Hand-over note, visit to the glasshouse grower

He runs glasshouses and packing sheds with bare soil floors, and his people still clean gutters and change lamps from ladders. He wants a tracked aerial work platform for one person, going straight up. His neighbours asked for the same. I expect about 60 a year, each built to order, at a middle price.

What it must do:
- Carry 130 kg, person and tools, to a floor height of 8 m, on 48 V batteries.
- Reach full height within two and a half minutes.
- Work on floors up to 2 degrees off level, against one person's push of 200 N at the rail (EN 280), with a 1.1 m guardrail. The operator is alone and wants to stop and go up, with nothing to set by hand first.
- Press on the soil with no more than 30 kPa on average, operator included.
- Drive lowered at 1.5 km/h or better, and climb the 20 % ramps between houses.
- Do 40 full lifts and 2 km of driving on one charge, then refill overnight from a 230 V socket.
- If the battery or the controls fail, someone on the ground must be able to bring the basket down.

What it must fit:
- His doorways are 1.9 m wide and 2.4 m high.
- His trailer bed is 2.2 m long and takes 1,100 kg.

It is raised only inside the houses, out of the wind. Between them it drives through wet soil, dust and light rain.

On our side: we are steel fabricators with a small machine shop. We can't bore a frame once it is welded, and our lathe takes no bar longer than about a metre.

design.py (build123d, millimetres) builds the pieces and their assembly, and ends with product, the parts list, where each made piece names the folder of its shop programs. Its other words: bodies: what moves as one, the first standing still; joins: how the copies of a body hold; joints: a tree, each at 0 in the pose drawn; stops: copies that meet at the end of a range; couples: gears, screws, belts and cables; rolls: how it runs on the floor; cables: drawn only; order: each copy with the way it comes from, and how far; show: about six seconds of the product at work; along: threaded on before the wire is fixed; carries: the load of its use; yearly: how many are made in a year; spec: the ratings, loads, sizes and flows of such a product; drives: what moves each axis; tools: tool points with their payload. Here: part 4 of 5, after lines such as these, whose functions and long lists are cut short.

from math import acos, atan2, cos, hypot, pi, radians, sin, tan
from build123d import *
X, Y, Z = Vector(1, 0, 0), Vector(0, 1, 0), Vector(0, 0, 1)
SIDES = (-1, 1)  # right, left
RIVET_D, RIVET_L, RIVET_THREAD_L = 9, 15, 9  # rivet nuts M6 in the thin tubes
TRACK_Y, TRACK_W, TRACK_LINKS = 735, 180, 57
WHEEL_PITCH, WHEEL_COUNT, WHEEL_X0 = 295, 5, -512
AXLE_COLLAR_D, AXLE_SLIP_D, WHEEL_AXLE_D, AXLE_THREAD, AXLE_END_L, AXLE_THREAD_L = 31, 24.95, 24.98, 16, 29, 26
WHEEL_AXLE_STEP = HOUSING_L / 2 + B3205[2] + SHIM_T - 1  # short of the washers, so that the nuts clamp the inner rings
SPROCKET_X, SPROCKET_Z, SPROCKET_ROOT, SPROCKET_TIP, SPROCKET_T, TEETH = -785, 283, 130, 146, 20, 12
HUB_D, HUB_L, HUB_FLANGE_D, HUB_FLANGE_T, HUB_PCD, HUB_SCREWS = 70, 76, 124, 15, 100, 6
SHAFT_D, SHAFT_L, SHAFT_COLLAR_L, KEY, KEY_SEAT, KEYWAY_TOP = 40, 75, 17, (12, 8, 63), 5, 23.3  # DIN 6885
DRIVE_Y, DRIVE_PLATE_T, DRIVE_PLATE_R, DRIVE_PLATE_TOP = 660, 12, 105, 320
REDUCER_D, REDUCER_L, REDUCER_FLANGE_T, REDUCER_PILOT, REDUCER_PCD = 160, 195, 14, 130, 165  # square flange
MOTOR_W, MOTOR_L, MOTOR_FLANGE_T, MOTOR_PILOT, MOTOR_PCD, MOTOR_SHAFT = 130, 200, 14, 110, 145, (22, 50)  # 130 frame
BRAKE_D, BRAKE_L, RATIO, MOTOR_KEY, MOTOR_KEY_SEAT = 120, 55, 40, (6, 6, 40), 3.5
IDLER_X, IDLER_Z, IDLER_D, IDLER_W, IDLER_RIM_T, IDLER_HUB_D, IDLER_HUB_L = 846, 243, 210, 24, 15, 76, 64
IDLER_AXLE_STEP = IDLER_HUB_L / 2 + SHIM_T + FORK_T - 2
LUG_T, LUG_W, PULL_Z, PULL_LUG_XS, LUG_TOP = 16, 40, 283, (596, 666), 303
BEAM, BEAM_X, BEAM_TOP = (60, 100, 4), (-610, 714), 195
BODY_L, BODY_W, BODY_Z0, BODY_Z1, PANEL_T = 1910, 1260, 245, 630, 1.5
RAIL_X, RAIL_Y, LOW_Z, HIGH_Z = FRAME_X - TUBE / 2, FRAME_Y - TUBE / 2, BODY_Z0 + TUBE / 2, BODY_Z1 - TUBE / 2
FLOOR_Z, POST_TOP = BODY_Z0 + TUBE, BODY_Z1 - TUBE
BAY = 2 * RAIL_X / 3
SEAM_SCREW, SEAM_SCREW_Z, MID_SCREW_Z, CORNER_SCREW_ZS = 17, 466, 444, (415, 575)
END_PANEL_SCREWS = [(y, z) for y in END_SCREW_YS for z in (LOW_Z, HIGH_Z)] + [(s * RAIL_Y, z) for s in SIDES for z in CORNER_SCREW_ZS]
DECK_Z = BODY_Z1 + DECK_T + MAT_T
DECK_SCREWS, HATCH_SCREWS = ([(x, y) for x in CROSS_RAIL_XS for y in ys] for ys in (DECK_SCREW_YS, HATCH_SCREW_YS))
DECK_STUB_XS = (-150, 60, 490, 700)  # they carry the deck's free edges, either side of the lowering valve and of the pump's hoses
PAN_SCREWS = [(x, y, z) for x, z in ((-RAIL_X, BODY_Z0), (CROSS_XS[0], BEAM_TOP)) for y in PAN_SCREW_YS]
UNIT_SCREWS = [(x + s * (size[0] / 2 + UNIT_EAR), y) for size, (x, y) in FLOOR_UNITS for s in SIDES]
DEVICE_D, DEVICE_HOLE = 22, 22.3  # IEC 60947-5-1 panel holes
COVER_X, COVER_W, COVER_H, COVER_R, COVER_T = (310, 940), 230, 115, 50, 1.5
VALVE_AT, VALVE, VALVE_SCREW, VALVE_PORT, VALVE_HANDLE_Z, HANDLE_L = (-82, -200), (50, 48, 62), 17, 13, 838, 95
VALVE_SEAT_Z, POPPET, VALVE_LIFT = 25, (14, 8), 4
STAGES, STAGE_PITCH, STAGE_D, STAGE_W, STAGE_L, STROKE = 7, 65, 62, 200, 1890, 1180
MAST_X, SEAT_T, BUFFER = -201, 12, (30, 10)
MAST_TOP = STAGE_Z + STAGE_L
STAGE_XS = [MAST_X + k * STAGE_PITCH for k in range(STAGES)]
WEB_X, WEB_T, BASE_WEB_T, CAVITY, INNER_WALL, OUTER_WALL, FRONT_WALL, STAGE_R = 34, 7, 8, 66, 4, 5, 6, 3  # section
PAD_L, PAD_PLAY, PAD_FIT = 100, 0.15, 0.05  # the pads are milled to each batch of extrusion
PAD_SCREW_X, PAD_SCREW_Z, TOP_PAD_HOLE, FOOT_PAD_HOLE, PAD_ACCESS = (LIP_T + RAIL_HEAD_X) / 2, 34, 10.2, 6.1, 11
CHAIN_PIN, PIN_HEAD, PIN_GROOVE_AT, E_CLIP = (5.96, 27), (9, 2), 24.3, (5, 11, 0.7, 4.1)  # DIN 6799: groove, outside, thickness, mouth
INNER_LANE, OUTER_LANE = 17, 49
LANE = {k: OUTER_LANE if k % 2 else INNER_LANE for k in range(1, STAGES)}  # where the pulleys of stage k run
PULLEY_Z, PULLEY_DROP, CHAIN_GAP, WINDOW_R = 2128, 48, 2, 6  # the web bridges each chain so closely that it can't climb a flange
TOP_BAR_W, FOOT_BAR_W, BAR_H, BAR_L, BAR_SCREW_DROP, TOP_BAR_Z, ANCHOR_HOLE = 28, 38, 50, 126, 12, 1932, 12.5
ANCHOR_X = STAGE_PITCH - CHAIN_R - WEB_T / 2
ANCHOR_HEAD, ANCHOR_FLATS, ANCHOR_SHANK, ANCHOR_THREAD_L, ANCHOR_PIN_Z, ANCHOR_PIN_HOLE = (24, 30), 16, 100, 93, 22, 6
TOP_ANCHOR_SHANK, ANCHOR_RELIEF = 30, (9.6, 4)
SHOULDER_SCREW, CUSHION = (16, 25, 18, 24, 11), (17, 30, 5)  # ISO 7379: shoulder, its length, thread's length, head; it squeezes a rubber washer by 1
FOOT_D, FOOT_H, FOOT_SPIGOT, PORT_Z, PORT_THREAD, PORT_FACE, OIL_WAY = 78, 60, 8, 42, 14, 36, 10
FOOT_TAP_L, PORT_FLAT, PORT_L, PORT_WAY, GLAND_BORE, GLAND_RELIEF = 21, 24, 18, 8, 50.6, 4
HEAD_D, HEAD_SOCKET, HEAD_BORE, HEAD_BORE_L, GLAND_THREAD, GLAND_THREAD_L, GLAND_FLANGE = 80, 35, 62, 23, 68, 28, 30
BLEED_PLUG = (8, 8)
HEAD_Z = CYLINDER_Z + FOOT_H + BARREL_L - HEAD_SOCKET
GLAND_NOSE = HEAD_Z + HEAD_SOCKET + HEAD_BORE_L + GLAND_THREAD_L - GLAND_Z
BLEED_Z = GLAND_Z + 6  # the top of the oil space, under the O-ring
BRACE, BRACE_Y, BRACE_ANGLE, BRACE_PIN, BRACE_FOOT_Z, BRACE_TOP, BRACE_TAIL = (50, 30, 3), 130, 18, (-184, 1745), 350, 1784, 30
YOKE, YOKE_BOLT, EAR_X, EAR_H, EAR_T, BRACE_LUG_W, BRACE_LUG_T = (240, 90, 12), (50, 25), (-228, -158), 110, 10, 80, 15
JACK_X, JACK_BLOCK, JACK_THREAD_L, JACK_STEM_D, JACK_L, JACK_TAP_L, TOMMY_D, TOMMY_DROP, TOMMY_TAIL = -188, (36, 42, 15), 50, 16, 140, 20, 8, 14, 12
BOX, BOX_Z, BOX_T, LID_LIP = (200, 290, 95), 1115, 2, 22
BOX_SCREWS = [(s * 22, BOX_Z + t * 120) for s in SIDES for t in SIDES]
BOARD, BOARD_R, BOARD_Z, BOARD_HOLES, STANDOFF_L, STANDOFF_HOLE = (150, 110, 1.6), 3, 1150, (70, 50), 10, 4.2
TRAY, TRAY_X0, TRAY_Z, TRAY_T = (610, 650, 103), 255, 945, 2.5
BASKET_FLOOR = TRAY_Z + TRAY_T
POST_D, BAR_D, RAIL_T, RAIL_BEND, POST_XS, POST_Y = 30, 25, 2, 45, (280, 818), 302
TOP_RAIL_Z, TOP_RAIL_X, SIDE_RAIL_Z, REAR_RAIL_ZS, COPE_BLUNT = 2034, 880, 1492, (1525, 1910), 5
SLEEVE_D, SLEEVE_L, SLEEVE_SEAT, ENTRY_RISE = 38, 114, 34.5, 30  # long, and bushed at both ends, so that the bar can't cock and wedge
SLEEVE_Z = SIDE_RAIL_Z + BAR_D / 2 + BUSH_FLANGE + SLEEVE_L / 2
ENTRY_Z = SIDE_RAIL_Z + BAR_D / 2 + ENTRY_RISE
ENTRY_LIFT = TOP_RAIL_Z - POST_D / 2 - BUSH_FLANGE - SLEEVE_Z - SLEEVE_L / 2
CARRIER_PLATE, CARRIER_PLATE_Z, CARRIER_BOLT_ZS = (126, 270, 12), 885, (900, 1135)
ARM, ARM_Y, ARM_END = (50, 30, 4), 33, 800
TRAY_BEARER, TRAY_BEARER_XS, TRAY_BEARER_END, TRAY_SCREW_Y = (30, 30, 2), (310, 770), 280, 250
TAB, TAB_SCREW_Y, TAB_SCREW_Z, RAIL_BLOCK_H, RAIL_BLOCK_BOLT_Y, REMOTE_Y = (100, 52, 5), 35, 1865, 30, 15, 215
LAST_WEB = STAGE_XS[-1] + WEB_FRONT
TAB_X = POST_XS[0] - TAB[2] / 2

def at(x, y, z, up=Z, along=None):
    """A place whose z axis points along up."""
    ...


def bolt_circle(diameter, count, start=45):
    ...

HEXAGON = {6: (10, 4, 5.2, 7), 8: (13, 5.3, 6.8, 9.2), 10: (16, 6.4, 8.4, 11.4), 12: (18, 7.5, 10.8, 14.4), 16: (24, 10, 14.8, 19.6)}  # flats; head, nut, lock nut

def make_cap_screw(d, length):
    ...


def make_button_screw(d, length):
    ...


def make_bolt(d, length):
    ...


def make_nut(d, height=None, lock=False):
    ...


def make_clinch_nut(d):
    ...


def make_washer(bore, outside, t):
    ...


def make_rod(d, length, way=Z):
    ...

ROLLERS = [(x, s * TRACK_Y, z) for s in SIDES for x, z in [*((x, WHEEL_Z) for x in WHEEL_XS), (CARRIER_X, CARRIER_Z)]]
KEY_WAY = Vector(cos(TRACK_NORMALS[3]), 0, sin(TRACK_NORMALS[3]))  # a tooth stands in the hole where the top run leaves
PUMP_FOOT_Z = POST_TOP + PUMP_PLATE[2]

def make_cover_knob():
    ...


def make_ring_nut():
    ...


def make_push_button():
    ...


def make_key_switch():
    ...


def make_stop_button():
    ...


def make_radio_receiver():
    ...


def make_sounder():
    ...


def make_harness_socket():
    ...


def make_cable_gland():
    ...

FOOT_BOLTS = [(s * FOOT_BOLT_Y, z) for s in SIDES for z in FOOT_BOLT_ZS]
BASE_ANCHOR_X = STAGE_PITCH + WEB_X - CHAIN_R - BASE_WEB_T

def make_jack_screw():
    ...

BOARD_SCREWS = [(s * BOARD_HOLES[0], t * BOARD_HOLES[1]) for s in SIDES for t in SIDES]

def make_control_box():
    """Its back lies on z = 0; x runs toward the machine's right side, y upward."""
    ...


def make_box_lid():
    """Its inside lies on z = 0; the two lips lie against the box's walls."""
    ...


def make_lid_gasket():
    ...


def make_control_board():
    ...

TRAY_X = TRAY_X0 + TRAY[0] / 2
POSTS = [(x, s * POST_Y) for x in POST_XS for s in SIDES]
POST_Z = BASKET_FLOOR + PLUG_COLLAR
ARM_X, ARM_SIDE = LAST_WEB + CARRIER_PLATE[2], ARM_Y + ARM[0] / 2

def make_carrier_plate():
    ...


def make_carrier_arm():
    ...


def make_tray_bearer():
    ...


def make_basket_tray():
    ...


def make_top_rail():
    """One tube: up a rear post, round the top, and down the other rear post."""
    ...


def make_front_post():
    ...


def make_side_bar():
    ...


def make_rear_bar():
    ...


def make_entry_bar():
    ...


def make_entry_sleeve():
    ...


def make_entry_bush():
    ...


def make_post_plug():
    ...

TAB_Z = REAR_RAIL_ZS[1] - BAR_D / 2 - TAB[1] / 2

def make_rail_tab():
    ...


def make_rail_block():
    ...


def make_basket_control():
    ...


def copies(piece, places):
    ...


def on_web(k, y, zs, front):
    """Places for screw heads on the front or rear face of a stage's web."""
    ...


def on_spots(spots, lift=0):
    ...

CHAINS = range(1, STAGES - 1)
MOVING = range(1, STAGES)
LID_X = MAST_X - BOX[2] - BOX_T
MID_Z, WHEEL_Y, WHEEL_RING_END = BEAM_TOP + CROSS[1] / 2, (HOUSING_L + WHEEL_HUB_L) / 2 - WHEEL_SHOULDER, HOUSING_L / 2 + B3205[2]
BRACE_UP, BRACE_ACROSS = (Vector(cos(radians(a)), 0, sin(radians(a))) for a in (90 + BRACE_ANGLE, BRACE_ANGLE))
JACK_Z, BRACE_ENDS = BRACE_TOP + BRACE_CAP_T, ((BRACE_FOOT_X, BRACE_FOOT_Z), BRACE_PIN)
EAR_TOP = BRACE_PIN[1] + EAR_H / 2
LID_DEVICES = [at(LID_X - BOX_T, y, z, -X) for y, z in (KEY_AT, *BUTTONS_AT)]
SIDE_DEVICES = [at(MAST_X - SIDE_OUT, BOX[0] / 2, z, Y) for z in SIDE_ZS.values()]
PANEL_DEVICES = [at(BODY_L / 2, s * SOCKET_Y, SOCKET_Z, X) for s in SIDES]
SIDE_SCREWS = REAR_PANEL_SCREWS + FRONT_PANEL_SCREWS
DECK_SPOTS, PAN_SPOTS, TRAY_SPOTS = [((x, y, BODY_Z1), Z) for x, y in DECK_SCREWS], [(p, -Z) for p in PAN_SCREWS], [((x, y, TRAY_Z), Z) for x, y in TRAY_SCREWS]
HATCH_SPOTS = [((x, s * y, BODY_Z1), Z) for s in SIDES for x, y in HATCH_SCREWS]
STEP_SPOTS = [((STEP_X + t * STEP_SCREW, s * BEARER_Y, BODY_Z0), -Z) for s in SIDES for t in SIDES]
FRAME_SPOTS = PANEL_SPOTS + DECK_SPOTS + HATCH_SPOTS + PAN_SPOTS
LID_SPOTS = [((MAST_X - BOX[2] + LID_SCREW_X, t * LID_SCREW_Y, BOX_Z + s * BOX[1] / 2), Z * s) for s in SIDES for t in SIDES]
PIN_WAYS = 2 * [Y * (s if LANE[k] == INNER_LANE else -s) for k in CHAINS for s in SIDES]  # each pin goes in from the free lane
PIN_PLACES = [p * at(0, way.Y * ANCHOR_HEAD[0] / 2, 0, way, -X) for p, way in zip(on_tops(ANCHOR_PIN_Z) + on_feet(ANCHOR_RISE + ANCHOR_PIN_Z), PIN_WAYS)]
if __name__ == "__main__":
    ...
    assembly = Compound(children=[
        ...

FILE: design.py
        *copies(make_jack_screw(), [Pos(JACK_X, s * (BRACE_Y + BRACE[1] / 2), JACK_Z) for s in SIDES]),  # Jack screw
        *copies(make_nut(12), [Pos(JACK_X, s * (BRACE_Y + BRACE[1] / 2), EAR_TOP + JACK_BLOCK[2]) for s in SIDES]),  # Jack lock nut
        *copies(make_rod(TOMMY_D, 100), [at(JACK_X - TOMMY_TAIL, s * (BRACE_Y + BRACE[1] / 2), JACK_Z + JACK_L - TOMMY_DROP, X) for s in SIDES]),  # Tommy bar
        *copies(make_rod(6, 10, -Z), [Pos(JACK_X, s * (BRACE_Y + BRACE[1] / 2), JACK_Z + JACK_L - TOMMY_DROP + TOMMY_D / 2 + 10) for s in SIDES]),  # Tommy set screw

        at(MAST_X, 0, BOX_Z, -X, -Y) * make_control_box(),  # Control box-1
        *copies(make_button_screw(6, 12), [at(MAST_X - BOX_T, y, z, -X) for y, z in BOX_SCREWS]),  # Box screw, thread lock
        *copies(make_washer(3, STANDOFF_HOLE, STANDOFF_L), [at(MAST_X, y, BOARD_Z + z, -X) for y, z in BOARD_SCREWS]),  # Standoff
        at(MAST_X - STANDOFF_L, 0, BOARD_Z, -X, -Y) * make_control_board(),  # Control board-1
        *copies(make_cap_screw(3, 6), [at(MAST_X - STANDOFF_L - BOARD[2], y, BOARD_Z + z, -X) for y, z in BOARD_SCREWS]),  # Board screw
        at(LID_X, 0, BOX_Z, -X, -Y) * make_box_lid(),  # Box lid-1
        at(LID_X, 0, BOX_Z, -X, -Y) * make_lid_gasket(),  # Lid gasket-1
        *copies(make_clinch_nut(4), [p * Rot(180, 0, 0) for p in on_spots(LID_SPOTS, -BOX_T)]),  # Lid nut
        *copies(make_button_screw(4, 8), on_spots(LID_SPOTS, BOX_T)),  # Lid screw, thread lock
        LID_DEVICES[0] * make_key_switch(),  # Key switch-1
        *copies(make_push_button(), LID_DEVICES[1:]),  # Push button
        SIDE_DEVICES[0] * make_stop_button(),  # Emergency stop button-1
        SIDE_DEVICES[1] * make_radio_receiver(),  # Radio receiver-1
        SIDE_DEVICES[2] * make_sounder(),  # Alarm sounder-1
        SIDE_DEVICES[3] * make_cable_gland(),  # Cable gland-1
        SIDE_DEVICES[4] * make_harness_socket(),  # Harness socket-1
        *copies(make_ring_nut(), [p * at(0, 0, -t, -Z) for places, t in ((LID_DEVICES + SIDE_DEVICES, BOX_T), (PANEL_DEVICES, PANEL_T)) for p in places]),  # Ring nut

        at(LAST_WEB, 0, CARRIER_PLATE_Z + CARRIER_PLATE[1] / 2, X) * make_carrier_plate(),  # Carrier plate-1
        *copies(make_carrier_arm(), [Pos(ARM_X, s * ARM_Y, TRAY_Z - ARM[1] / 2) for s in SIDES]),  # Carrier arm
        *copies(make_tray_bearer(), [at(x, s * ARM_SIDE, TRAY_Z - TRAY_BEARER[1] / 2, Z, Y * s) for x in TRAY_BEARER_XS for s in SIDES]),  # Tray bearer
        *copies(make_cap_screw(12, 20), on_web(6, INNER_LANE, CARRIER_BOLT_ZS, False)),  # Carrier screw, thread lock
        Pos(LAST_WEB, 0, TAB_SCREW_Z) * make_rail_block(),  # Rail block-1
        *copies(make_cap_screw(8, 20), on_web(6, RAIL_BLOCK_BOLT_Y, [TAB_SCREW_Z], False)),  # Rail block screw
        Pos(TRAY_X, 0, TRAY_Z) * make_basket_tray(),  # Basket tray-1
        *copies(make_button_screw(6, 16), on_spots(TRAY_SPOTS, TRAY_T)),  # Tray screw, thread lock
        *copies(make_post_plug(), [Pos(x, y, BASKET_FLOOR) for x, y in POSTS]),  # Post plug
        *copies(make_bolt(10, 25), [at(x, y, TRAY_Z, -Z) for x, y in POSTS]),  # Post bolt, thread lock
        Pos(POST_XS[0], 0, POST_Z) * make_top_rail(),  # Top rail-1
        *copies(make_front_post(), [at(POST_XS[1], s * POST_Y, POST_Z, X, Z) for s in SIDES]),  # Front post
        *copies(make_side_bar(), [Pos(POST_XS[0], s * POST_Y, SIDE_RAIL_Z) for s in SIDES]),  # Side bar
        *copies(make_rear_bar(), [at(POST_XS[0], -POST_Y, z, Z, Y) for z in REAR_RAIL_ZS]),  # Rear bar
        *copies(make_rail_tab(), [at(TAB_X, y, TAB_Z, X) for y in (0, REMOTE_Y)]),  # Rail tab
        *copies(make_cap_screw(8, 20), [at(TAB_X + TAB[2], s * TAB_SCREW_Y, TAB_SCREW_Z, X) for s in SIDES]),  # Tab screw
        *copies(make_cover_knob(), [at(TAB_X + TAB[2], REMOTE_Y + s * TAB_SCREW_Y, TAB_SCREW_Z, X) for s in SIDES]),  # Transmitter knob
        Pos(TAB_X, REMOTE_Y, TAB_SCREW_Z) * make_basket_control(),  # Basket control-1
        at(POST_XS[1], -POST_Y, ENTRY_Z, Z, Y) * make_entry_bar(),  # Entry bar-1
        *copies(make_entry_sleeve(), [Pos(POST_XS[1], s * POST_Y, SLEEVE_Z) for s in SIDES]),  # Entry sleeve
        *copies(make_entry_bush(), [at(POST_XS[1], s * POST_Y, SLEEVE_Z + t * SLEEVE_L / 2, Z * t) for s in SIDES for t in SIDES]),  # Entry bush
    ])


# ---------------------------------------------------------------- product

def of(piece, *numbers):
    return [f"{piece}-{n}" for n in numbers]


def first(piece, count, start=1):
    return of(piece, *range(start, start + count))


def pair(piece, k):
    """The k-th two copies of a piece."""
    return first(piece, 2, 2 * k - 1)


def made(material, finish, *pieces):
    return {p: {"folder": p.lower().replace(" ", "_"), "material": material, "finish": finish} for p in pieces}


def stock(name, *pieces, finish="zinc steel"):
    return {p: {"bought": name, "finish": finish} for p in pieces}


def unit(name, finish, grams, material="mild steel S235", threads=()):
    return {"bought": name, "finish": finish, "material": material, "grams": grams, **({"threads": list(threads)} if threads else {})}


def bearing_rings(kind, name, *grams):
    return {f"{kind} bearing {which} ring": unit(name, "steel", g, "bearing steel 100Cr6") for which, g in zip(("inner", "outer"), grams)}


def thread(d, pitch, start, way, length, male=False):
    return {"male": male, "d": d, "pitch": pitch, "from": list(start), "to": list(Vector(start) + way * length)}


def put(copies, way=Z, travel=0, *more):
    """A step of the assembly: straight in along a way, or along several moves given from the place outward."""
    copies = [copies] if isinstance(copies, str) else copies
    if more:
        return {"put": copies, "path": [list(way * travel), *map(list, more)]}
    return {"put": copies, "from": list(way), "travel": travel} if travel else {"put": copies}


def group(name, steps, *way):
    return [{"group": name, "steps": steps}, put("@" + name, *way)]


def each(kind, *pairs):
    """Joins of one kind: a copy, and the copies that it is joined to."""
    return [[a, b, kind] for a, others in pairs for b in ([others] if isinstance(others, str) else others)]


S355, S235, DC01, C45, STAINLESS, ALUMINIUM = "structural steel S355", "mild steel S235", "steel DC01", "steel C45", "stainless steel 304", "aluminium 6061-T6"
BLACK, TURQUOISE, PALE, DECK_GREY, ZINC = "#2e2a27 paint", "#38aaa6 paint", "#c4c4bc paint", "#3b3d50", "zinc steel"
MOTOR = "brushless motor 48 V 1.5 kW, 9.5 N m at 1500 rpm, with Hall encoder and spring brake 16 N m 24 V"
REDUCER = "planetary reducer size 160, 40:1, 700 N m, with output bearings and lip seal"
HAND_VALVE = "seat valve G1/4, 250 bar, pull to open with T handle, shut by its spring"
DEVICE_THREAD = [thread(DEVICE_D, 1, (0, 0, 0), -Z, 14, True)]

pieces = {
    **made(S355, BLACK, "Track beam", "Beam cap", "Tail cap", "Carrier post", "Axle housing", "Cross member", "Front cross member", "Cross cap", "Drive plate", "Drive strut", "Strut cap",
           "Tension tube", "Tension plate", "Tube lug", "Slide tube", "Slide plug", "Slide lug", "Fork back", "Fork arm", "Mast seat", "Foot plate", "Foot gusset", "Brace lug", "Floor bearer"),
    **made(S235, BLACK, "Scraper", "Lower rail", "Upper rail", "Cross rail", "Corner post", "Seam post", "Post", "Deck bearer", "Floor", "Battery bearer", "Battery tray", "Battery stop",
           "Pump plate", "Battery clamp bar", "End washer"),
    **made("ductile iron", "#3a3632 paint", "Road wheel", "Idler"),
    **made("wear steel 450 HB", BLACK, "Sprocket"),
    **made(C45, BLACK, "Sprocket hub"),
    **made(C45, ZINC, "Wheel axle", "Idler axle", "Chain pulley", "Inner anchor bar", "Outer anchor bar", "Inner top bar", "Outer top bar", "Jack screw"),
    **made("alloy steel 42CrMo4", ZINC, "Odd pulley axle", "Even pulley axle", "Chain anchor", "Top anchor"),
    **made(DC01, BLACK, "Belly pan"),
    **made(DC01, TURQUOISE, "Rear side panel", "Front side panel", "Rear panel", "Front panel", "Pump cover", "Cover end", "Mast cap"),
    **made("aluminium 5052-H32", DECK_GREY + " paint", "Deck", "Hatch"),
    **made("rubber EPDM", DECK_GREY + " rubber", "Deck mat", "Hatch mat"),
    **made("rubber NR", "black rubber", "Buffer"),
    **made(S355, BLACK, "Cylinder foot", "Cylinder barrel", "Barrel head"),
    **made("ductile iron", "blackened steel", "Cylinder gland", "Plunger collar"),
    **made("hardened shaft steel", "chrome", "Plunger"),
    **made(ALUMINIUM, "aluminium", "Base stage", "First stage", "Even stage", "Odd stage", "Last stage", "Rail block"),
    **made("acetal (POM)", "white plastic", "Top pad", "Foot pad", "Entry bush"),
    **made(S355, ZINC, "Foot strip", "Base anchor block", "Lift plate", "Lift shelf", "Lift rib", "Cap bracket", "Slide nut"),
    **made(S355, TURQUOISE, "Yoke", "Yoke ear", "Jack block", "Brace", "Brace cap", "Brace sleeve"),
    **made(DC01, PALE, "Control box", "Box lid"),
    **made(S235, PALE, "Basket tray"),
    **made(S355, PALE, "Carrier plate", "Carrier arm", "Tray bearer"),
    **made(STAINLESS, "stainless steel", "Top rail", "Front post", "Side bar", "Rear bar", "Entry bar", "Entry sleeve", "Post plug", "Rail tab", "Pad shim"),
    **made("FR4", "green", "Control board"),
    **made(S235, BLACK, "Deck stub"),
    **made(S355, BLACK, "Guard block", "Sprocket guard", "Step arm", "Step"),
    **made(DC01, TURQUOISE, "Air hood"),
    **made("rubber EPDM", DECK_GREY + " rubber", "Step mat"),

    "Track": unit("rubber track 180 x 72 x 57, steel cores and cords", "#403a36 rubber", 36000, "rubber NR"),
    "Reducer case": unit(REDUCER, "dark grey paint", 13000, threads=[thread(12, 1.75, (x, y, 0), -Z, REDUCER_FLANGE_T) for x, y in bolt_circle(REDUCER_PCD, 4)]
                         + [thread(8, 1.25, (x, y, -REDUCER_L), Z, 20) for x, y in bolt_circle(MOTOR_PCD, 4)]),
    "Reducer output": unit(REDUCER, "steel", 5500, threads=[thread(16, 2, (0, 0, SHAFT_COLLAR_L + SHAFT_L), -Z, 36)]),
    "Reducer input": unit(REDUCER, "steel", 2500),
    "Motor stator": unit(MOTOR, "black paint", 7000),
    "Motor rotor": unit(MOTOR, "steel", 3500),
    "Brake body": unit(MOTOR, ZINC, 2300),
    "Brake disc": unit(MOTOR, "steel", 250),
    "Shaft key": unit("parallel key DIN 6885 A 12 x 8 x 63", "steel", 45),
    "Motor key": unit("parallel key DIN 6885 A 6 x 6 x 40", "steel", 11),
    "Power unit": unit("hydraulic power unit 48 V 0.8 kW, 1.3 l/min at 120 bar, 6 l tank, with contactor, check valve and relief valve at 135 bar", "dark grey paint", 17000,
                       threads=[thread(8, 1.25, (0, 0, DECK_Z + COVER_H - COVER_T - PUMP_FOOT_Z), -Z, 24)]),
    "Lowering valve body": unit(HAND_VALVE, "aluminium", 520, ALUMINIUM, [thread(6, 1, (s * VALVE_SCREW, 0, 0), Z, 14) for s in SIDES]),
    "Lowering valve spindle": unit(HAND_VALVE, "blackened steel", 120),
    "Holding valve": unit("load-holding valve block on a swivel stem M14 x 1.5: check valve, 24 V seat valve, flow regulator 1.4 l/min, pressure sensor", ZINC, 2300,
                          threads=[thread(PORT_THREAD, 1.5, (0, 0, 0), X, 11, True)]),
    "Cone seat": unit("conical seat DIN 6319 D 19, hardened", "blackened steel", 18),
    "Ball washer": unit("spherical washer DIN 6319 C 17, hardened", "blackened steel", 13),
    "Rubber washer": unit("rubber washer 17 x 30 x 5", "black rubber", 3, "rubber NBR"),
    "Cylinder screw, thread lock": unit("shoulder screw ISO 7379 16 x 25, M12", "blackened steel", 88, threads=[thread(12, 1.75, (0, 0, -SHOULDER_SCREW[1]), -Z, SHOULDER_SCREW[2], True)]),
    "Guide strip": {**unit("bronze-filled PTFE guide tape 10 x 1.5, cut for a rod of 50", "brown plastic", 8, "PTFE"), "flexible": True},
    "Rod seal": unit("polyurethane U-cup rod seal 50 x 60 x 8", "blue plastic", 9, "TPU"),
    "Wiper": unit("wiper ring 50 x 58", "black rubber", 4, "rubber NBR"),
    **dict.fromkeys(("Cover knob", "Transmitter knob"), unit("star knob 44 with stud M8 x 16", "black plastic", 30, "PA6", [thread(8, 1.25, (0, 0, 0), -Z, 16, True)])),
    "Battery": unit("sealed lead-acid battery 12 V 100 Ah", "dark grey plastic", 27500, "ABS"),
    "Motor controller": unit("brushless motor controller 48 V 80 A, RS-485, with enable input", "aluminium", 1600, ALUMINIUM),
    "Main contactor": unit("contactor 48 V 150 A, coil 24 V, with mirror contact", "black plastic", 600, "PA6-GF30 V0"),
    "Main fuse": unit("ANL fuse 100 A 80 V in its holder", "black plastic", 140, "PA6-GF30 V0"),
    "Fuse block": unit("fuse block with three MIDI fuses 58 V: 60 A, 40 A and 60 A", "black plastic", 190, "PA6-GF30 V0"),
    "Precharge resistor": unit("precharge resistor 100 ohm 25 W in an aluminium case", "aluminium", 60, ALUMINIUM),
    "Branch fuse": unit("blade fuse 15 A 58 V in its holder", "black plastic", 35, "PA6-GF30 V0"),
    "Earth terminal": unit("ring terminal M6 for 2.5 mm2", "tin", 0.8, "copper"),
    "Minus bus bar": unit("bus bar 250 A with five studs", "black plastic", 220, "PA6-GF30 V0"),
    "Converter": unit("converter 48 V to 24 V 5 A, fused", "aluminium", 350, ALUMINIUM),
    "Charger": unit("battery charger 230 V to 48 V 12 A, fused", "aluminium", 2600, ALUMINIUM),
    "Junction box": unit("junction box with keyed sockets", "grey plastic", 350, "PA6-GF30 V0"),
    "Tilt sensor": unit("two-axis tilt sensor 24 V, 2 degrees", "black plastic", 90, "PA6-GF30"),
    "Limit sensor": unit("inductive limit sensor 24 V, flat type", "yellow plastic", 45, "PBT-GF30"),
    "Basket control": unit("radio transmitter with joystick, stop button and its own cells", "dark grey plastic", 650, "PA6-GF30", [thread(8, 1.25, (0, s * TAB_SCREW_Y, 0), -X, 18) for s in SIDES]),
    "Radio receiver": unit("radio receiver 24 V with stop relay, RS-485, panel antenna", "black plastic", 70, "PC", DEVICE_THREAD),
    "Key switch": unit("key switch 22 mm, off - ground - basket, three contacts 24 V 5 A", "chrome", 70, "PA6-GF30 V0", DEVICE_THREAD),
    "Push button": unit("push button 22 mm, 24 V", "black plastic", 35, "PA6-GF30 V0", DEVICE_THREAD),
    "Emergency stop button": unit("emergency stop button 22 mm, 24 V 5 A", "red plastic", 55, "PA6-GF30 V0", DEVICE_THREAD),
    "Isolator switch": unit("battery isolator switch 48 V 150 A", "red plastic", 180, "PA6-GF30 V0", DEVICE_THREAD),
    "Charge inlet": unit("charging inlet with cap, three poles", "black plastic", 50, "PA6-GF30 V0", DEVICE_THREAD),
    "Alarm sounder": unit("sounder with flashing lamp 22 mm, 24 V 50 mA, 90 dB", "red plastic", 30, "PC", DEVICE_THREAD),
    "Harness socket": unit("panel socket 22 mm with 14 poles and a lead to the board", "black plastic", 45, "PA6-GF30 V0", DEVICE_THREAD),
    "Harness clip": unit("hinged stand-off cable clamp for 10 mm", "black plastic", 4, "PA6"),
    "Cable gland": unit("cable gland M22", "black plastic", 12, "PA6", DEVICE_THREAD),
    "Ring nut": unit("panel nut M22 x 1", "black plastic", 3, "PA6-GF30", [thread(DEVICE_D, 1, (0, 0, 0), Z, 6)]),
    **dict.fromkeys(("Wheel shim", "Idler shim"), unit("shim ring DIN 988 25 x 33 x 2", "steel", 6)),
    "Pulley shim": unit("shim ring DIN 988 20 x 28 x 2", "steel", 5),
    **dict.fromkeys(("Wheel washer", "Fork washer"), unit("thick washer DIN 7349 M16", ZINC, 48)),
    "Keeper washer": unit("mudguard washer 5.3 x 20 x 1.5", ZINC, 3),
    "Rivet nut": unit("blind rivet nut M6, small sunk head, knurled", ZINC, 4, threads=[thread(6, 1, (0, 0, -RIVET_L), Z, RIVET_THREAD_L)]),
    "Anchor nut": unit("lock nut ISO 7040 M12, class 10", ZINC, 19, threads=[thread(12, 1.75, (0, 0, 0), Z, HEXAGON[12][3])]),
    "Anchor pin": unit("clevis pin for leaf chain BL544, hardened, 5.96 x 27", "steel", 7),
    "Tommy bar": unit("hardened dowel pin ISO 8734 8 x 100", "steel", 39),
    "Bleed plug": unit("taper screw plug DIN 906 M8 x 1, with thread sealant", ZINC, 2, threads=[thread(BLEED_PLUG[0], 1, (0, 0, 0), -Z, BLEED_PLUG[1], True)]),
    "Clamp strip": unit("self-adhesive EPDM strip 30 x 3", "black rubber", 35, "rubber EPDM"),
    "Lid gasket": unit("self-adhesive EPDM foam tape 10 x 3", "black rubber", 5, "foam"),
    "Wheel circlip": unit("circlip DIN 472 52 x 2", "blackened steel", 8, "spring steel"),
    **bearing_rings("Wheel", "sealed double-row ball bearing 3205-2RS, 25 x 52 x 20.6", 60, 120),
    **bearing_rings("Idler", "sealed ball bearing 6205-2RS, 25 x 52 x 15", 40, 90),
    **bearing_rings("Pulley", "sealed sheave roller bearing SL04 5004 PP, 20 x 42 x 30, 49 kN static", 65, 135),

    **stock("ORING 56x3", "Gland O-ring", finish="black rubber"),
    **stock("ISO7380 M6x12", "Valve screw, thread lock", "Cap bracket screw, thread lock", "Box screw, thread lock", "Foot pad screw, thread lock"),
    **stock("ISO7380 M6x16", "Panel screw, thread lock", "Deck screw, thread lock", "Hatch screw", "Pan screw, thread lock", finish="blackened steel"),
    **stock("ISO7380 M6x16", "Strip screw", "Tray screw, thread lock"),
    **stock("ISO7380 M6x30", "Step screw, thread lock"),
    **stock("CLINCH M5", "Floor nut"),
    **stock("CLINCH M4", "Lid nut"),
    **stock("STUD M6x16", "Earth stud"),
    **stock("ISO7380 M5x8", "Unit screw, thread lock", "Keeper screw, thread lock", "Mast cap screw, thread lock"),
    **stock("ISO7380 M4x8", "Lid screw, thread lock", "Clip screw, thread lock"),
    **stock("ISO4762 M3x6", "Board screw"),
    **stock("ISO4762 M4x20", "Sensor screw"),
    **stock("ISO4762 M6x8", "Top pad screw, thread lock"),
    **stock("ISO4762 M8x20", "Pump screw, thread lock", "Rail block screw", "Tab screw", "Guard screw, thread lock"),
    **stock("ISO4762 M8x30", "Motor screw"),
    **stock("ISO4762 M10x25", "Base anchor screw, thread lock", finish="blackened steel"),
    **stock("ISO4762 M10x35", "Sprocket screw", finish="blackened steel"),
    **stock("ISO4762 M12x20", "Lift screw, thread lock", "Carrier screw, thread lock"),
    **stock("ISO4762 M12x25", "Reducer screw, thread lock", "Top bar screw, thread lock", "Foot bar screw, thread lock", finish="blackened steel"),
    **stock("ISO4762 M12x40", "Plunger screw, thread lock"),
    **stock("ISO4017 M10x25", "Post bolt, thread lock"),
    **stock("ISO4017 M10x35", "Yoke bolt"),
    **stock("ISO4017 M12x35", "Foot bolt, thread lock"),
    **stock("ISO4017 M12x45", "Brace foot bolt, thread lock"),
    **stock("ISO4017 M12x55", "Brace top bolt, thread lock"),
    **stock("ISO4017 M12x100", "Pull bolt"),
    **stock("ISO4017 M16x35", "End bolt, thread lock", finish="blackened steel"),
    **stock("ISO4017 M16x100", "Tension screw"),
    **stock("ISO4026 M6x10", "Tommy set screw"),
    **stock("ISO4032 M12", "Jack lock nut", finish="blackened steel"),
    **stock("ISO4032 M16", "Tension lock nut"),
    **stock("ISO4035 M12", "Anchor jam nut"),
    **stock("DIN6799 5", "Anchor clip", finish="blackened steel"),
    **stock("ISO7040 M6", "Earth nut"),
    **stock("ISO7040 M8", "Battery nut"),
    **stock("ISO7040 M10", "Yoke nut"),
    **stock("ISO7040 M16", "Axle nut"),
    **stock("ROD M8x230", "Battery rod"),
    **stock("STANDOFF M3x10", "Standoff"),
}
pieces["Cylinder gland"]["threads"] = [thread(GLAND_THREAD, 2, (0, 0, GLAND_NOSE - GLAND_RELIEF), -Z, GLAND_THREAD_L - 12, True)]
pieces["Barrel head"]["threads"] = [thread(GLAND_THREAD, 2, (0, 0, HEAD_SOCKET + HEAD_BORE_L), Z, GLAND_THREAD_L), thread(BLEED_PLUG[0], 1, (-HEAD_D / 2, 0, BLEED_Z - HEAD_Z), X, (HEAD_D - HEAD_BORE) / 2)]
for name, step in (("Wheel axle", WHEEL_AXLE_STEP), ("Idler axle", IDLER_AXLE_STEP)):
    pieces[name]["threads"] = [thread(AXLE_THREAD, 2, (0, 0, s * (step + AXLE_END_L)), -Z * s, AXLE_THREAD_L, True) for s in SIDES]
pieces["Chain anchor"]["threads"] = [thread(12, 1.75, (0, 0, -ANCHOR_SHANK), Z, ANCHOR_THREAD_L, True)]
pieces["Top anchor"]["threads"] = [thread(12, 1.75, (0, 0, -TOP_ANCHOR_SHANK), Z, TOP_ANCHOR_SHANK - ANCHOR_RELIEF[1], True)]
for name, x, y in (("Inner top bar", ANCHOR_X, INNER_LANE), ("Outer top bar", ANCHOR_X, OUTER_LANE), ("Base anchor block", BASE_ANCHOR_X, 0)):
    pieces[name]["threads"] = [thread(12, 1.75, (x, side, BAR_H / 2), -Z, BAR_H) for side in sorted({-y, y})]
for name, d, pitch in (("Tension plate", 16, 2), ("Tube lug", 12, 1.75), ("Battery stop", 8, 1.25)):
    pieces[name]["threads"] = [thread(d, pitch, (0, 0, 0), Z, LUG_T)]
pieces["Jack screw"]["threads"] = [thread(12, 1.75, (0, 0, 0), Z, JACK_THREAD_L, True)]
pieces["Jack block"]["threads"] = [thread(12, 1.75, (0, EAR_T + BRACE[1] / 2 - JACK_BLOCK[1] / 2, 0), Z, JACK_BLOCK[2])]

HANDS = ((1, -1, "right"), (2, 1, "left"))  # copy number, side, name
WHEEL_NAMES = [f"{hand} {kind} {'outer' if t == s else 'inner'}" for _, s, hand in HANDS for kind in [*(f"road wheel {k + 1}" for k in range(WHEEL_COUNT)), "carrier roller"] for t in SIDES]
STAGE_COPY = ["Base stage-1", "First stage-1", "Even stage-1", "Odd stage-1", "Even stage-2", "Odd stage-2", "Last stage-1"]
STAGE_BODY = ["chassis", *(f"stage {k}" for k in range(1, STAGES - 1)), "basket"]
STAGE_JOINT = [None, "lift", *(f"stage {k}" for k in range(2, STAGES))]
TOP_BAR = {1: "Inner top bar-1", 2: "Outer top bar-1", 3: "Inner top bar-2", 4: "Outer top bar-2", 5: "Inner top bar-3"}
FOOT_BAR = {2: "Outer anchor bar-1", 3: "Inner anchor bar-1", 4: "Outer anchor bar-2", 5: "Inner anchor bar-2", 6: "Outer anchor bar-3"}
PULLEY_AXLE = {1: "Odd pulley axle-1", 2: "Even pulley axle-1", 3: "Odd pulley axle-2", 4: "Even pulley axle-2", 5: "Odd pulley axle-3"}
TRAY_NUTS = first("Rivet nut", len(TRAY_SPOTS), len(FRAME_SPOTS) + 1)
STEP_NUTS = first("Rivet nut", len(STEP_SPOTS), len(FRAME_SPOTS) + len(TRAY_SPOTS) + 1)
PULLEYS = [(2 * k - 2 + n, k, s, f"{hand} pulley {k}") for k in CHAINS for n, s, hand in HANDS]  # copy number, stage, side, name


def stage_body(k):
    """Stage k carries the top pads of stage k + 1, the top ends of chains k + 1 and the foot ends of chains k - 1."""
    found = [STAGE_COPY[k], *pair("Foot pad", k), *pair("Pad shim", len(MOVING) + k), *pair("Foot pad screw, thread lock", k), *pair("Foot pad screw, thread lock", len(MOVING) + k)]
    if k in CHAINS:
        found += [*(c for p in ("Top pad", "Top pad screw, thread lock", "Pad shim") for c in pair(p, k + 1)), TOP_BAR[k], *pair("Top bar screw, thread lock", k),
                  PULLEY_AXLE[k], f"Keeper washer-{k}", f"Keeper screw, thread lock-{k}", *pair("Pulley bearing inner ring", k), *first("Pulley shim", 4, 4 * k - 3)]
    if k + 1 in CHAINS:
        found += [c for p in ("Top anchor", "Anchor pin", "Anchor clip") for c in pair(p, k + 1)]
    if k > 1:
        found += [FOOT_BAR[k], *(c for p in ("Foot bar screw, thread lock", "Chain anchor", "Anchor nut", "Anchor jam nut") for c in pair(p, k - 1)),
                  *(c for p in ("Anchor pin", "Anchor clip") for c in pair(p, len(CHAINS) + k - 1))]
    return found


bodies = {"chassis": ["Track beam-1"]}
for n, s, hand in HANDS:
    bodies[f"{hand} sprocket"] = [f"{p}-{n}" for p in ("Sprocket", "Sprocket hub", "Reducer output", "Shaft key", "End washer", "End bolt, thread lock")] + first("Sprocket screw", HUB_SCREWS, HUB_SCREWS * (n - 1) + 1)
    bodies[f"{hand} rotor"] = [f"{p}-{n}" for p in ("Motor rotor", "Motor key", "Reducer input", "Brake disc")]
    bodies[f"{hand} idler"] = [f"Idler-{n}", *pair("Idler bearing outer ring", n)]
for k, name in enumerate(WHEEL_NAMES, 1):
    bodies[name] = [f"{p}-{k}" for p in ("Road wheel", "Wheel bearing outer ring", "Wheel circlip")]
for k in MOVING:
    bodies[STAGE_BODY[k]] = stage_body(k)
for n, k, s, name in PULLEYS:
    bodies[name] = [f"Chain pulley-{n}", f"Pulley bearing outer ring-{n}"]
bodies["stage 1"] += ["Plunger-1", "Plunger collar-1", "Plunger screw, thread lock-1", "Cone seat-2", "Ball washer-2", "Rubber washer-2", "Cylinder screw, thread lock-2",
                      "Lift plate-1", "Lift shelf-1", *pair("Lift rib", 1), *first("Lift screw, thread lock", 4)]
bodies["basket"] += ["Cap bracket-1", "Mast cap-1", "Carrier plate-1", "Rail block-1", "Basket tray-1", "Top rail-1", "Basket control-1",
                     *(c for p in ("Carrier arm", "Rail block screw", "Front post", "Side bar", "Rear bar", "Rail tab", "Tab screw", "Transmitter knob") for c in first(p, 2)),
                     *(c for p in ("Carrier screw, thread lock", "Tray screw, thread lock", "Post plug", "Post bolt, thread lock", "Tray bearer",
                                   "Cap bracket screw, thread lock", "Mast cap screw, thread lock") for c in first(p, 4)), *TRAY_NUTS]
bodies["entry bar"] = ["Entry bar-1", *pair("Entry sleeve", 1), *first("Entry bush", 4)]
bodies["valve handle"] = ["Lowering valve spindle-1"]


def hinge(name, on, point, axis=Y, **more):
    return {"name": name, "type": "hinge", "on": on, "moves": name, "at": list(point), "axis": list(axis), **more}


# The idlers' forks, the jack screws and the chain anchors are set with a spanner and locked by nuts; they count as fixed
joints = [
    *(hinge(f"{hand} {part}", "chassis", (x, s * y, z)) for n, s, hand in HANDS
      for part, x, y, z in (("sprocket", SPROCKET_X, TRACK_Y, SPROCKET_Z), ("rotor", SPROCKET_X, DRIVE_Y - REDUCER_L, SPROCKET_Z), ("idler", IDLER_X, TRACK_Y, IDLER_Z))),
    *(hinge(name, "chassis", point) for name, point in zip(WHEEL_NAMES, [(x, y + t * WHEEL_Y, z) for x, y, z in ROLLERS for t in SIDES])),
    *({"name": STAGE_JOINT[k], "type": "slide", "on": STAGE_BODY[k - 1], "moves": STAGE_BODY[k], "at": [STAGE_XS[k] + PAD_SCREW_X, 0, MAST_TOP - PAD_L], "axis": list(Z), "range": [0, STROKE]} for k in MOVING),
    *(hinge(name, STAGE_BODY[k], (STAGE_XS[k] + WEB_X, s * LANE[k], PULLEY_Z)) for n, k, s, name in PULLEYS),
    {"name": "entry bar", "type": "slide", "on": "basket", "moves": "entry bar", "at": [POST_XS[1], 0, SLEEVE_Z], "axis": list(Z), "range": [0, ENTRY_LIFT], "holds_by": "hand"},
    {"name": "valve handle", "type": "slide", "on": "chassis", "moves": "valve handle", "at": [*VALVE_AT, VALVE_HANDLE_Z], "axis": list(Z), "range": [0, VALVE_LIFT], "holds_by": "hand"},
]

couples = [
    *({"follows": f"{hand} rotor", "drive": f"{hand} sprocket", "ratio": RATIO, "between": [f"Reducer input-{n}", f"Reducer output-{n}"], "unit": True} for n, s, hand in HANDS),
    *({"follows": f"{hand} idler", "drive": f"{hand} sprocket", "between": [f"Idler-{n}", f"Sprocket-{n}"], "belt": f"Track-{n}"} for n, s, hand in HANDS),
    *({"follows": WHEEL_NAMES[k - 1], "drive": f"{hand} sprocket", "between": [f"Road wheel-{k}", f"Sprocket-{n}"], "belt": f"Track-{n}"} for n, s, hand in HANDS for k in range(12 * n - 11, 12 * n + 1)),
    *({"follows": STAGE_JOINT[k + 1], "drive": STAGE_JOINT[k], "ratio": 1, "cable": True} for k in CHAINS),  # the chains also turn their pulleys
]

stops = [
    {"joint": "lift", "at": 0, "between": ["First stage-1", "Buffer-1"]},
    {"joint": "lift", "at": STROKE, "between": ["Plunger collar-1", "Cylinder gland-1"]},
    *({"joint": STAGE_JOINT[k + 1], "at": STROKE, "between": [FOOT_BAR[k + 1], TOP_BAR[k]]} for k in CHAINS),  # the chains are set so that the collar stops the lift just before these meet
    *({"joint": STAGE_JOINT[k + 1], "at": 0, "between": [STAGE_COPY[k + 1], "Buffer-1"]} for k in CHAINS),
    {"joint": "entry bar", "at": 0, "between": ["Entry bush-1", "Side bar-1"]},
    {"joint": "entry bar", "at": ENTRY_LIFT, "between": ["Entry bush-2", "Top rail-1"]},
    *({"joint": "valve handle", "at": lift, "between": ["Lowering valve spindle-1", "Lowering valve body-1"]} for lift in (0, VALVE_LIFT)),
]


def frame_tube(x, y, z, way):
    """The tube that has a rivet nut at this place."""
    n = 1 + (y > 0)
    if z == BEAM_TOP:
        return "Cross member-1"
    if z in CORNER_SCREW_ZS:
        return f"Corner post-{2 * n - (x < 0)}"
    if way.Y:
        return {HIGH_Z: "Upper rail", LOW_Z: "Lower rail", SEAM_SCREW_Z: "Seam post", MID_SCREW_Z: "Post"}[z] + f"-{n}"
    return f"Cross rail-{1 + (x > 0) if z < FLOOR_Z else 3 + round((x + RAIL_X) / BAY)}"


# All steel seams are MAG fillet welds, stitched on sheet; the rails are TIG welded.
joins = []

for n, s, hand in HANDS:
    beam = f"Track beam-{n}"
    joins += each("weld", (beam, [f"Beam cap-{n}", f"Tail cap-{n}", *first("Axle housing", WHEEL_COUNT, 6 * n - 5), f"Carrier post-{n}", f"Tension tube-{n}", f"Scraper-{n}", *first("Cross member", 2), "Front cross member-1"]),
                  (f"Carrier post-{n}", f"Axle housing-{6 * n}"), (f"Tension tube-{n}", [f"Tension plate-{n}", f"Tube lug-{n}", "Front cross member-1"]),
                  ("Cross member-1", [f"Cross cap-{n}", f"Drive plate-{n}", f"Drive strut-{n}"]), ("Cross member-2", f"Cross cap-{n + 2}"), (f"Drive strut-{n}", [f"Drive plate-{n}", f"Strut cap-{n}"]),
                  (f"Strut cap-{n}", f"Guard block-{n}"), (f"Step arm-{n}", [f"Floor bearer-{n}", "Cross rail-2"]),
                  (f"Slide tube-{n}", [f"Slide plug-{n}", f"Slide lug-{n}", f"Fork back-{n}"]), (f"Fork back-{n}", pair("Fork arm", n)),
                  *((f"{p}-{n}", [*first("Cross member", 2), "Front cross member-1", "Floor-1"]) for p in ("Floor bearer", "Lower rail")),
                  (f"Floor bearer-{n}", [*first("Cross rail", 2), "Mast seat-1", f"Post-{n + 2}"]), (f"Lower rail-{n}", [f"Corner post-{2 * n}", f"Seam post-{n}", f"Post-{n}"]),
                  ("Cross rail-1", f"Corner post-{2 * n - 1}"), ("Cross rail-2", f"Corner post-{2 * n}"),
                  (f"Upper rail-{n}", [*pair("Corner post", n), f"Seam post-{n}", f"Post-{n}", *first("Cross rail", 4, 3)]),
                  *((f"Deck bearer-{2 * k + n}", first("Cross rail", 2, k + 3)) for k in range(3)),
                  *((f"Deck stub-{2 * k + n}", f"Deck bearer-{2 * round(x / BAY + 1) + n}") for k, x in enumerate(DECK_STUB_XS)),
                  (f"Battery bearer-{n}", ["Front cross member-1", "Floor-1"]), (f"Battery tray-{n}", ["Floor-1", *pair("Battery stop", n)]),
                  ("Pump plate-1", f"Post-{n + 2}"), ("Mast seat-1", [f"Foot gusset-{n}", f"Brace lug-{n}"]), ("Foot plate-1", f"Foot gusset-{n}"),
                  ("Pump cover-1", f"Cover end-{n}"), (f"Lift rib-{n}", ["Lift plate-1", "Lift shelf-1"]), (f"Yoke ear-{n}", ["Yoke-1", f"Jack block-{n}"]), (f"Brace-{n}", [f"Brace cap-{n}", *pair("Brace sleeve", n)]),
                  (f"Carrier arm-{n}", ["Carrier plate-1", *of("Tray bearer", n, n + 2)]), ("Top rail-1", [f"Post plug-{n}", f"Front post-{n}", f"Side bar-{n}", f"Rear bar-{n}"]),
                  (f"Front post-{n}", [f"Post plug-{n + 2}", f"Side bar-{n}"]), ("Rear bar-2", f"Rail tab-{n}"), ("Entry bar-1", f"Entry sleeve-{n}"))
    joins += each("glue", ("Mast seat-1", f"Buffer-{n}"), (f"Hatch-{n}", f"Hatch mat-{n}"), (f"Battery clamp bar-{n}", f"Clamp strip-{n}"))
    joins += each("press", (f"Idler-{n}", pair("Idler bearing outer ring", n)), (f"Idler axle-{n}", pair("Idler bearing inner ring", n)), (f"Entry sleeve-{n}", pair("Entry bush", n)))
    joins += [[battery, f"Battery tray-{n}", "rests"] for battery in pair("Battery", n)]  # the clamp bar also presses them down
joins += each("weld", ("Deck bearer-7", first("Cross rail", 2, 3)), ("Mast seat-1", "Foot plate-1"), ("Lift plate-1", "Lift shelf-1"), ("Cylinder barrel-1", ["Cylinder foot-1", "Barrel head-1"]),
              ("Rear panel-1", "Air hood-1"), ("Front panel-1", "Air hood-2"))
joins += each("glue", ("Deck-1", "Deck mat-1"), ("Box lid-1", "Lid gasket-1"), ("Step-1", "Step mat-1"))
joins += each("press", ("Cylinder gland-1", "Gland O-ring-1"))  # the ring is only stretched into its groove
joins += each("snap", *((f"Anchor pin-{k}", f"Anchor clip-{k}") for k in range(1, len(PIN_PLACES) + 1)), *zip(first("Road wheel", len(WHEEL_NAMES)), first("Wheel circlip", len(WHEEL_NAMES))))
joins += each("crimp", *((frame_tube(*point, way), f"Rivet nut-{k}") for k, (point, way) in enumerate(FRAME_SPOTS, 1)), *zip(first("Tray bearer", 4), TRAY_NUTS), ("Step-1", STEP_NUTS))  # rivet nuts are upset behind the wall
joins += each("press", ("Control box-1", first("Standoff", 4) + first("Lid nut", 4)), ("Floor-1", [*first("Floor nut", len(UNIT_SCREWS)), "Earth stud-1"]),
              *zip(first("Road wheel", len(WHEEL_NAMES)), first("Wheel bearing outer ring", len(WHEEL_NAMES))),
              *((f"Chain pulley-{n}", f"Pulley bearing outer ring-{n}") for n, *_ in PULLEYS))


def bearing(kind, *numbers):
    return of(f"{kind} bearing inner ring", *numbers) + of(f"{kind} bearing outer ring", *numbers)


def side_frame(n, s):
    return [put(f"Track beam-{n}"), put(first("Axle housing", WHEEL_COUNT, 6 * n - 5), -Z, 70), put(f"Tail cap-{n}", -X, 20), put(f"Beam cap-{n}", X, 20),
            put([f"Carrier post-{n}", f"Tension tube-{n}"], Z, 30), put([f"Axle housing-{6 * n}", f"Tube lug-{n}"], Z, 50), put(f"Tension plate-{n}", -X, 30), put(f"Scraper-{n}", Y * s, 30)]


def welded_chassis():
    steps = side_frame(1, -1) + group("left frame", side_frame(2, 1), Z, 300)
    steps += [put([*first("Cross member", 2), "Front cross member-1"], Z, 200), put(first("Drive plate", 2), Z, 250), put(first("Drive strut", 2), Z, 100)]
    steps += [put([f"Cross cap-{n}", f"Cross cap-{n + 2}", f"Strut cap-{n}"], Y * s, 60) for n, s, _ in HANDS]
    steps += [put(f"Guard block-{n}", Y * s, 60) for n, s, _ in HANDS]
    steps += [put(c, Z, 400) for c in (first("Floor bearer", 2) + first("Lower rail", 2) + first("Battery bearer", 2), first("Cross rail", 2), "Mast seat-1", "Foot plate-1",
                                       first("Foot gusset", 2) + first("Brace lug", 2), first("Corner post", 4) + first("Seam post", 2) + first("Post", 4))]
    steps += group("floor", [put("Floor-1"), put([*first("Floor nut", len(UNIT_SCREWS)), "Earth stud-1"], -Z, 20)], Z, 400)
    steps += [put(c, Z, 400) for c in (first("Battery tray", 2), first("Battery stop", 4), "Pump plate-1", first("Upper rail", 2), first("Cross rail", 4, 3), first("Deck bearer", 7),
                                       first("Deck stub", 2 * len(DECK_STUB_XS)), first("Buffer", 2))]
    steps += [put(first("Step arm", 2), -Z, 60)]
    return steps + [put([f"Rivet nut-{k}" for k, spot in enumerate(FRAME_SPOTS, 1) if spot[1] == way], way, RIVET_L + 2) for way in (-Y, Y, -X, X, Z, -Z)]


def wheel_group(k, way, *path):
    """A road wheel with its bearing, which goes in from the side that the wheel comes from."""
    return group(f"wheel {k}", [put(f"Road wheel-{k}"), put(bearing("Wheel", k), way, 35), put(f"Wheel circlip-{k}", way, 12)], way, *path)


def running_gear(n, s):
    """Each axle goes in from outside, through its housing and its inner wheel. The outer wheels follow the track, so that its guide lugs need pass only the idler."""
    rollers, out = range(6 * n - 5, 6 * n + 1), Y * s
    inner, outer = [2 * k - (s > 0) for k in rollers], [2 * k - (s < 0) for k in rollers]
    aside = [-Z * 200] * WHEEL_COUNT + [Z * 400]
    steps = [step for k, away in zip(inner, aside) for step in wheel_group(k, -out, 10, away)] + [put(of("Wheel axle", *rollers), out, 200)]
    for p, travel in (("Wheel shim", 32), ("Wheel washer", 28.4), ("Axle nut", 150)):
        steps += [put(of(p, *inner[:-1]), -out, 32, aside[0]), put(of(p, inner[-1]), -out, travel, aside[-1])]
    steps += group(f"fork {n}", [put(f"Slide tube-{n}"), put(f"Slide plug-{n}", -X, 20), put(f"Slide lug-{n}", Z, 20), put(f"Fork back-{n}", X, 20), put(pair("Fork arm", n), X, 20)], X, 450)
    steps += [put(f"Tension lock nut-{n}", -X, 30), put(f"Tension screw-{n}", -X, 80), put(f"Pull bolt-{n}", X, 110)]
    ends = ((2 * n - 1, -Y), (2 * n, Y))
    steps += group(f"idler {n}", [put(f"Idler-{n}"), put(f"Idler axle-{n}", Y, 110), *(put(bearing("Idler", k), way, 60) for k, way in ends), *(put(f"Idler shim-{k}", way, 45) for k, way in ends)], X, 250)
    steps += [put(c, way, 35) for k, way in ends for c in (f"Fork washer-{k}", f"Axle nut-{2 * len(ROLLERS) + k}")]
    steps += [put([f"Reducer {p}-{n}" for p in ("case", "output", "input")], -out, 170, Z * 500), put(first("Reducer screw, thread lock", 4, 4 * n - 3), out, 40),
              *group(f"motor {n}", [put([f"{p}-{n}" for p in ("Motor stator", "Motor rotor", "Brake body", "Brake disc")]), put(f"Motor key-{n}", Z, 20)], -out, 56, Z * 180, -X * 400),
              put(first("Motor screw", 4, 4 * n - 3), -out, 300, Z * 450), put(f"Shaft key-{n}", KEY_WAY, 20), put(f"Sprocket hub-{n}", out, 90), put(f"Sprocket-{n}", out, 50), put(first("Sprocket screw", HUB_SCREWS, HUB_SCREWS * (n - 1) + 1), out, 50),
              put(f"End washer-{n}", out, 20), put(f"End bolt, thread lock-{n}", out, 50)]
    steps += [{"put": [f"Track-{n}"], "in_place": "wound"}]  # the endless track goes on together with the sprocket, while the idler is drawn back
    return steps + [step for k in outer for step in wheel_group(k, out, 70)] + [put(of(p, *outer), out, 40) for p in ("Wheel shim", "Wheel washer", "Axle nut")] + [
        put(f"Sprocket guard-{n}", out, 60), put(pair("Guard screw, thread lock", n), out, 40)]


def cylinder():
    return [put("Cylinder barrel-1"), put("Cylinder foot-1", -Z, 20), put("Barrel head-1", Z, 20), put("Bleed plug-1", -X, 12),
            *group("plunger", [put("Plunger-1"), put("Plunger collar-1", -Z, 20), put("Plunger screw, thread lock-1", -Z, 60)], Z, 1300),
            *group("gland", [put("Cylinder gland-1"), put("Guide strip-1", -Z, 50), put(["Rod seal-1", "Wiper-1"], Z, 40), put("Gland O-ring-1", -Z, 20)], Z, 130)]


def pin_steps(k):
    """The k-th two pins and their clips, through the window in the foremost stage; each takes its chain's end."""
    return [put(f"Anchor pin-{n}", PIN_WAYS[n - 1], CHAIN_PIN[1] + 2, X * 140) for n in (2 * k - 1, 2 * k)] + [put(pair("Anchor clip", k), X, 140)]


def stage_group(k):
    """A stage with its foot pads, its pulleys and what else may pass the stage before."""
    steps = [put(STAGE_COPY[k]), put(pair("Foot pad", k), -Z, 110), put(pair("Pad shim", len(MOVING) + k), -Z, 110)]
    steps += [put(of("Foot pad screw, thread lock", 2 * k - 2 + n, 2 * (len(MOVING) + k) - 2 + n), Y * s, 15) for n, s, _ in HANDS]
    if k in CHAINS:
        for n in (2 * k - 1, 2 * k):
            steps += group(f"pulley {n}", [put(f"Chain pulley-{n}"), put(bearing("Pulley", n), Y, 35)], -X, 90)
        steps += [*(put(of("Pulley shim", 4 * k - a, 4 * k - a - 2), -X, 60) for a in (0, 1)), put(PULLEY_AXLE[k], Y, STAGE_W), put(f"Keeper washer-{k}", X, 90), put(f"Keeper screw, thread lock-{k}", X, 90),
                  put(TOP_BAR[k], X, 90), put(pair("Top bar screw, thread lock", k), -X, 60)]
    if k == 1:
        steps += [*group("lift bracket", [put("Lift plate-1"), put("Lift shelf-1", -X, 20), put(pair("Lift rib", 1), Z, 150)], -X, 60), put(first("Lift screw, thread lock", 4), X, 60)]
    if k == STAGES - 1:
        steps += [*group("carrier", [put("Carrier plate-1"), put(pair("Carrier arm", 1), X, 20), put(first("Tray bearer", 4), Z, 40), put(TRAY_NUTS, Z, 20)], X, 60), put("Rail block-1", X, 60),
                  put(first("Carrier screw, thread lock", 4) + pair("Rail block screw", 1), -X, 60)]
    return steps


def foot_bar_group(k):
    """It comes up from the foot of stage k with its two anchors."""
    anchors = [step for n in (2 * k - 3, 2 * k - 2) for step in group(f"anchor {n}", [put(f"Chain anchor-{n}"), put(f"Anchor jam nut-{n}", -Z, 80)], Z, ANCHOR_SHANK)]
    return group(f"foot bar {k}", [put(FOOT_BAR[k]), *anchors, put(pair("Anchor nut", k - 1), -Z, 40)], -Z, 520)


def mast():
    """On the bench each stage slides onto the one before from the top, with its chains hung over its pulleys. Their top ends are pinned then, their foot ends after the next stage."""
    steps = [put("Base stage-1"), put(pair("Foot strip", 1), X, 90), put(first("Strip screw", 4), -X, 30), put(pair("Base anchor block", 1), X, 130), put(first("Base anchor screw, thread lock", 4), -X, 40),
             put(pair("Top anchor", 1), Z, 40, X * 90), *pin_steps(1),  # the first chains are pinned beforehand, and are drawn over their pulleys from the open top
             *group("yoke", [put("Yoke-1"), put("Yoke ear-1", -Y, 20), put("Yoke ear-2", Y, 20), put(pair("Jack block", 1), Z, 20)], -X, 80), put(first("Yoke bolt", 4), -X, 70), put(first("Yoke nut", 4), X, 90)]
    for k in MOVING:
        steps += [*group(f"stage {k}", stage_group(k), Z, STAGE_L + 30), put(pair("Top pad", k), Z, 110), put(pair("Pad shim", k), Z, 110),
                  *(put(f"Top pad screw, thread lock-{2 * k - 2 + n}", Y * s, 30) for n, s, _ in HANDS)]
        if k > 1:
            steps += [*foot_bar_group(k), put(pair("Foot bar screw, thread lock", k - 1), X, 60), *pin_steps(len(CHAINS) + k - 1), *(pin_steps(k) if k in CHAINS else [])]
        if k + 1 in CHAINS:
            steps += [put(pair("Top anchor", k + 1), Z, 40, X * 90)]
    return steps


def guardrail():
    """The side bars are welded to the front posts before the entry bar goes on, so that no seam is made near its bushes."""
    entry = [put("Entry bar-1"), put("Entry sleeve-1", -Y, 30), put("Entry sleeve-2", Y, 30), put(of("Entry bush", 1, 3), -Z, 20), put(of("Entry bush", 2, 4), Z, 20)]
    top = [put("Top rail-1"), put("Rear bar-2", -Z, 1000), put(pair("Rail tab", 1), -Z, 30), put("Rear bar-1", -Z, 600)]
    return [put("Front post-1"), put("Front post-2", Y, 30), put(pair("Side bar", 1), -X, 30), *group("entry bar", entry, Z, 600), *group("top rail", top, Z, 600), put(first("Post plug", 4), -Z, 40)]


def device(copy, nut, way):
    return [put(copy, way, 65), put(f"Ring nut-{nut}", -way, 60)]


def control_box():
    box = [put("Control box-1"), put(first("Standoff", 4), X, 15), put(pair("Lid nut", 1), Z, 10), put(pair("Lid nut", 2), -Z, 10), put("Control board-1", -X, 120), put(first("Board screw", 4), -X, 20)]
    lid = [put("Box lid-1"), put("Lid gasket-1", X, 30), *device("Key switch-1", 1, -X), *device("Push button-1", 2, -X), *device("Push button-2", 3, -X)]
    return [*group("control box", box, -X, 50), put(first("Box screw, thread lock", 4), -X, 30),
            *(step for nut, piece in enumerate(("Emergency stop button", "Radio receiver", "Alarm sounder", "Cable gland", "Harness socket"), 4) for step in device(piece + "-1", nut, Y)),
            *group("lid", lid, -X, 70), put(pair("Lid screw, thread lock", 1), -Z, 15), put(pair("Lid screw, thread lock", 2), Z, 15)]


order = [
    *welded_chassis(), *running_gear(1, -1), *running_gear(2, 1), put("Belly pan-1", -Z, 120), put(first("Pan screw, thread lock", len(PAN_SCREWS)), -Z, 20),
    put([*first("Motor controller", 2), "Main contactor-1", "Precharge resistor-1", "Main fuse-1", "Fuse block-1", *pair("Branch fuse", 1), "Minus bus bar-1", "Converter-1", "Charger-1", "Junction box-1", "Tilt sensor-1"], Z, 150),
    put(first("Unit screw, thread lock", len(UNIT_SCREWS)), Z, 400), put("Earth terminal-1", Z, 20), put("Earth nut-1", Z, 20),
    put(first("Battery rod", 4), Z, 350), put("Power unit-1", Z, 200), put(first("Pump screw, thread lock", 4), Z, 30),
    put("Cone seat-1", Z, 400), put("Ball washer-1", Z, 400), *group("cylinder", cylinder(), Z, 400), put("Rubber washer-1", -Z, 40), put("Cylinder screw, thread lock-1", -Z, 60),
    put("Ball washer-2", Z, 20), put("Cone seat-2", Z, 20),
    *group("deck", [put("Deck-1"), put("Deck mat-1", Z, 10), put(["Lowering valve body-1", "Lowering valve spindle-1"], Z, 30), put(pair("Valve screw, thread lock", 1), -Z, 20)], Z, 1100),
    put(first("Deck screw, thread lock", len(DECK_SCREWS)), Z, 20), *group("pump cover", [put("Pump cover-1"), put("Cover end-1", -X, 10), put("Cover end-2", X, 10)], Z, 130), put("Cover knob-1", Z, 25),
    *(step for n, s, _ in HANDS for step in [*group(f"brace {n}", [put(f"Brace-{n}"), put(f"Brace cap-{n}", Z, 10), put(pair("Brace sleeve", n), Y * s, 40)], BRACE_UP, 400), put(f"Brace foot bolt, thread lock-{n}", Y * s, 50)]),
    *group("mast", mast(), Z, 1800), put(first("Foot bolt, thread lock", len(FOOT_BOLTS)), -X, 40), put("Holding valve-1", -X, 45), put("Rubber washer-2", Z, 500), put("Cylinder screw, thread lock-2", Z, 520),
    put(pair("Slide nut", 1), -Z, 100), *(put(f"Brace top bolt, thread lock-{n}", Y * s, 60) for n, s, _ in HANDS), put(pair("Jack lock nut", 1), Z, 20), put(pair("Jack screw", 1), Z, 60), put(pair("Tommy bar", 1), X, 110), put(pair("Tommy set screw", 1), Z, 15),
    put(pair("Limit sensor", 1), Y, 10, -X * 120), put("Harness clip-1", Y, 40), put([*first("Sensor screw", 4), "Clip screw, thread lock-1"], Y, 25), *control_box(),
    put("Cap bracket-1", Z, 120), put(first("Cap bracket screw, thread lock", 4), X, 40), put("Mast cap-1", Z, 60), put(first("Mast cap screw, thread lock", 4), Z, 20),
    put("Basket tray-1", Z, 20, X * 700), put(first("Tray screw, thread lock", 4), Z, 25), *group("guardrail", guardrail(), Z, 110, X * 700), put(first("Post bolt, thread lock", 4), -Z, 35),
    put("Basket control-1", -X, 80), put(first("Tab screw", 2) + first("Transmitter knob", 2), X, 30),
    put(first("Battery", 4), Z, 360), *(step for n, s, _ in HANDS for step in group(f"clamp bar {n}", [put(f"Battery clamp bar-{n}"), put(f"Clamp strip-{n}", -Z, 10)], Z, 30, X * 15, Z * 150)), put(first("Battery nut", 4), Z, 150),
    *(step for n, s, _ in HANDS for step in group(f"hatch {n}", [put(f"Hatch-{n}"), put(f"Hatch mat-{n}", Z, 10)], Z, 30, Y * s * 400)), put(first("Hatch screw", len(HATCH_SPOTS)), Z, 20),
    *group("rear panel", [put("Rear panel-1"), put("Air hood-1", -X, 20)], -X, 30), *group("front panel", [put("Front panel-1"), put("Air hood-2", X, 20), *device("Charge inlet-1", 9, X), *device("Isolator switch-1", 10, X)], X, 80),
    *(put(first("Panel screw, thread lock", len(END_PANEL_SCREWS), 2 * len(SIDE_SCREWS) + 1 + (n - 1) * len(END_PANEL_SCREWS)), X * s, 20) for n, s, _ in HANDS),
    *(step for n, s, _ in HANDS for step in [put([f"Rear side panel-{n}", f"Front side panel-{n}"], Y * s, 3, Z * 420), put(first("Panel screw, thread lock", len(SIDE_SCREWS), (n - 1) * len(SIDE_SCREWS) + 1), Y * s, 15)]),
    *group("step", [put("Step-1"), put(STEP_NUTS, -Z, RIVET_L + 2), put("Step mat-1", Z, 10)], Z, 80), put(first("Step screw, thread lock", len(STEP_SPOTS)), -Z, 40),
]
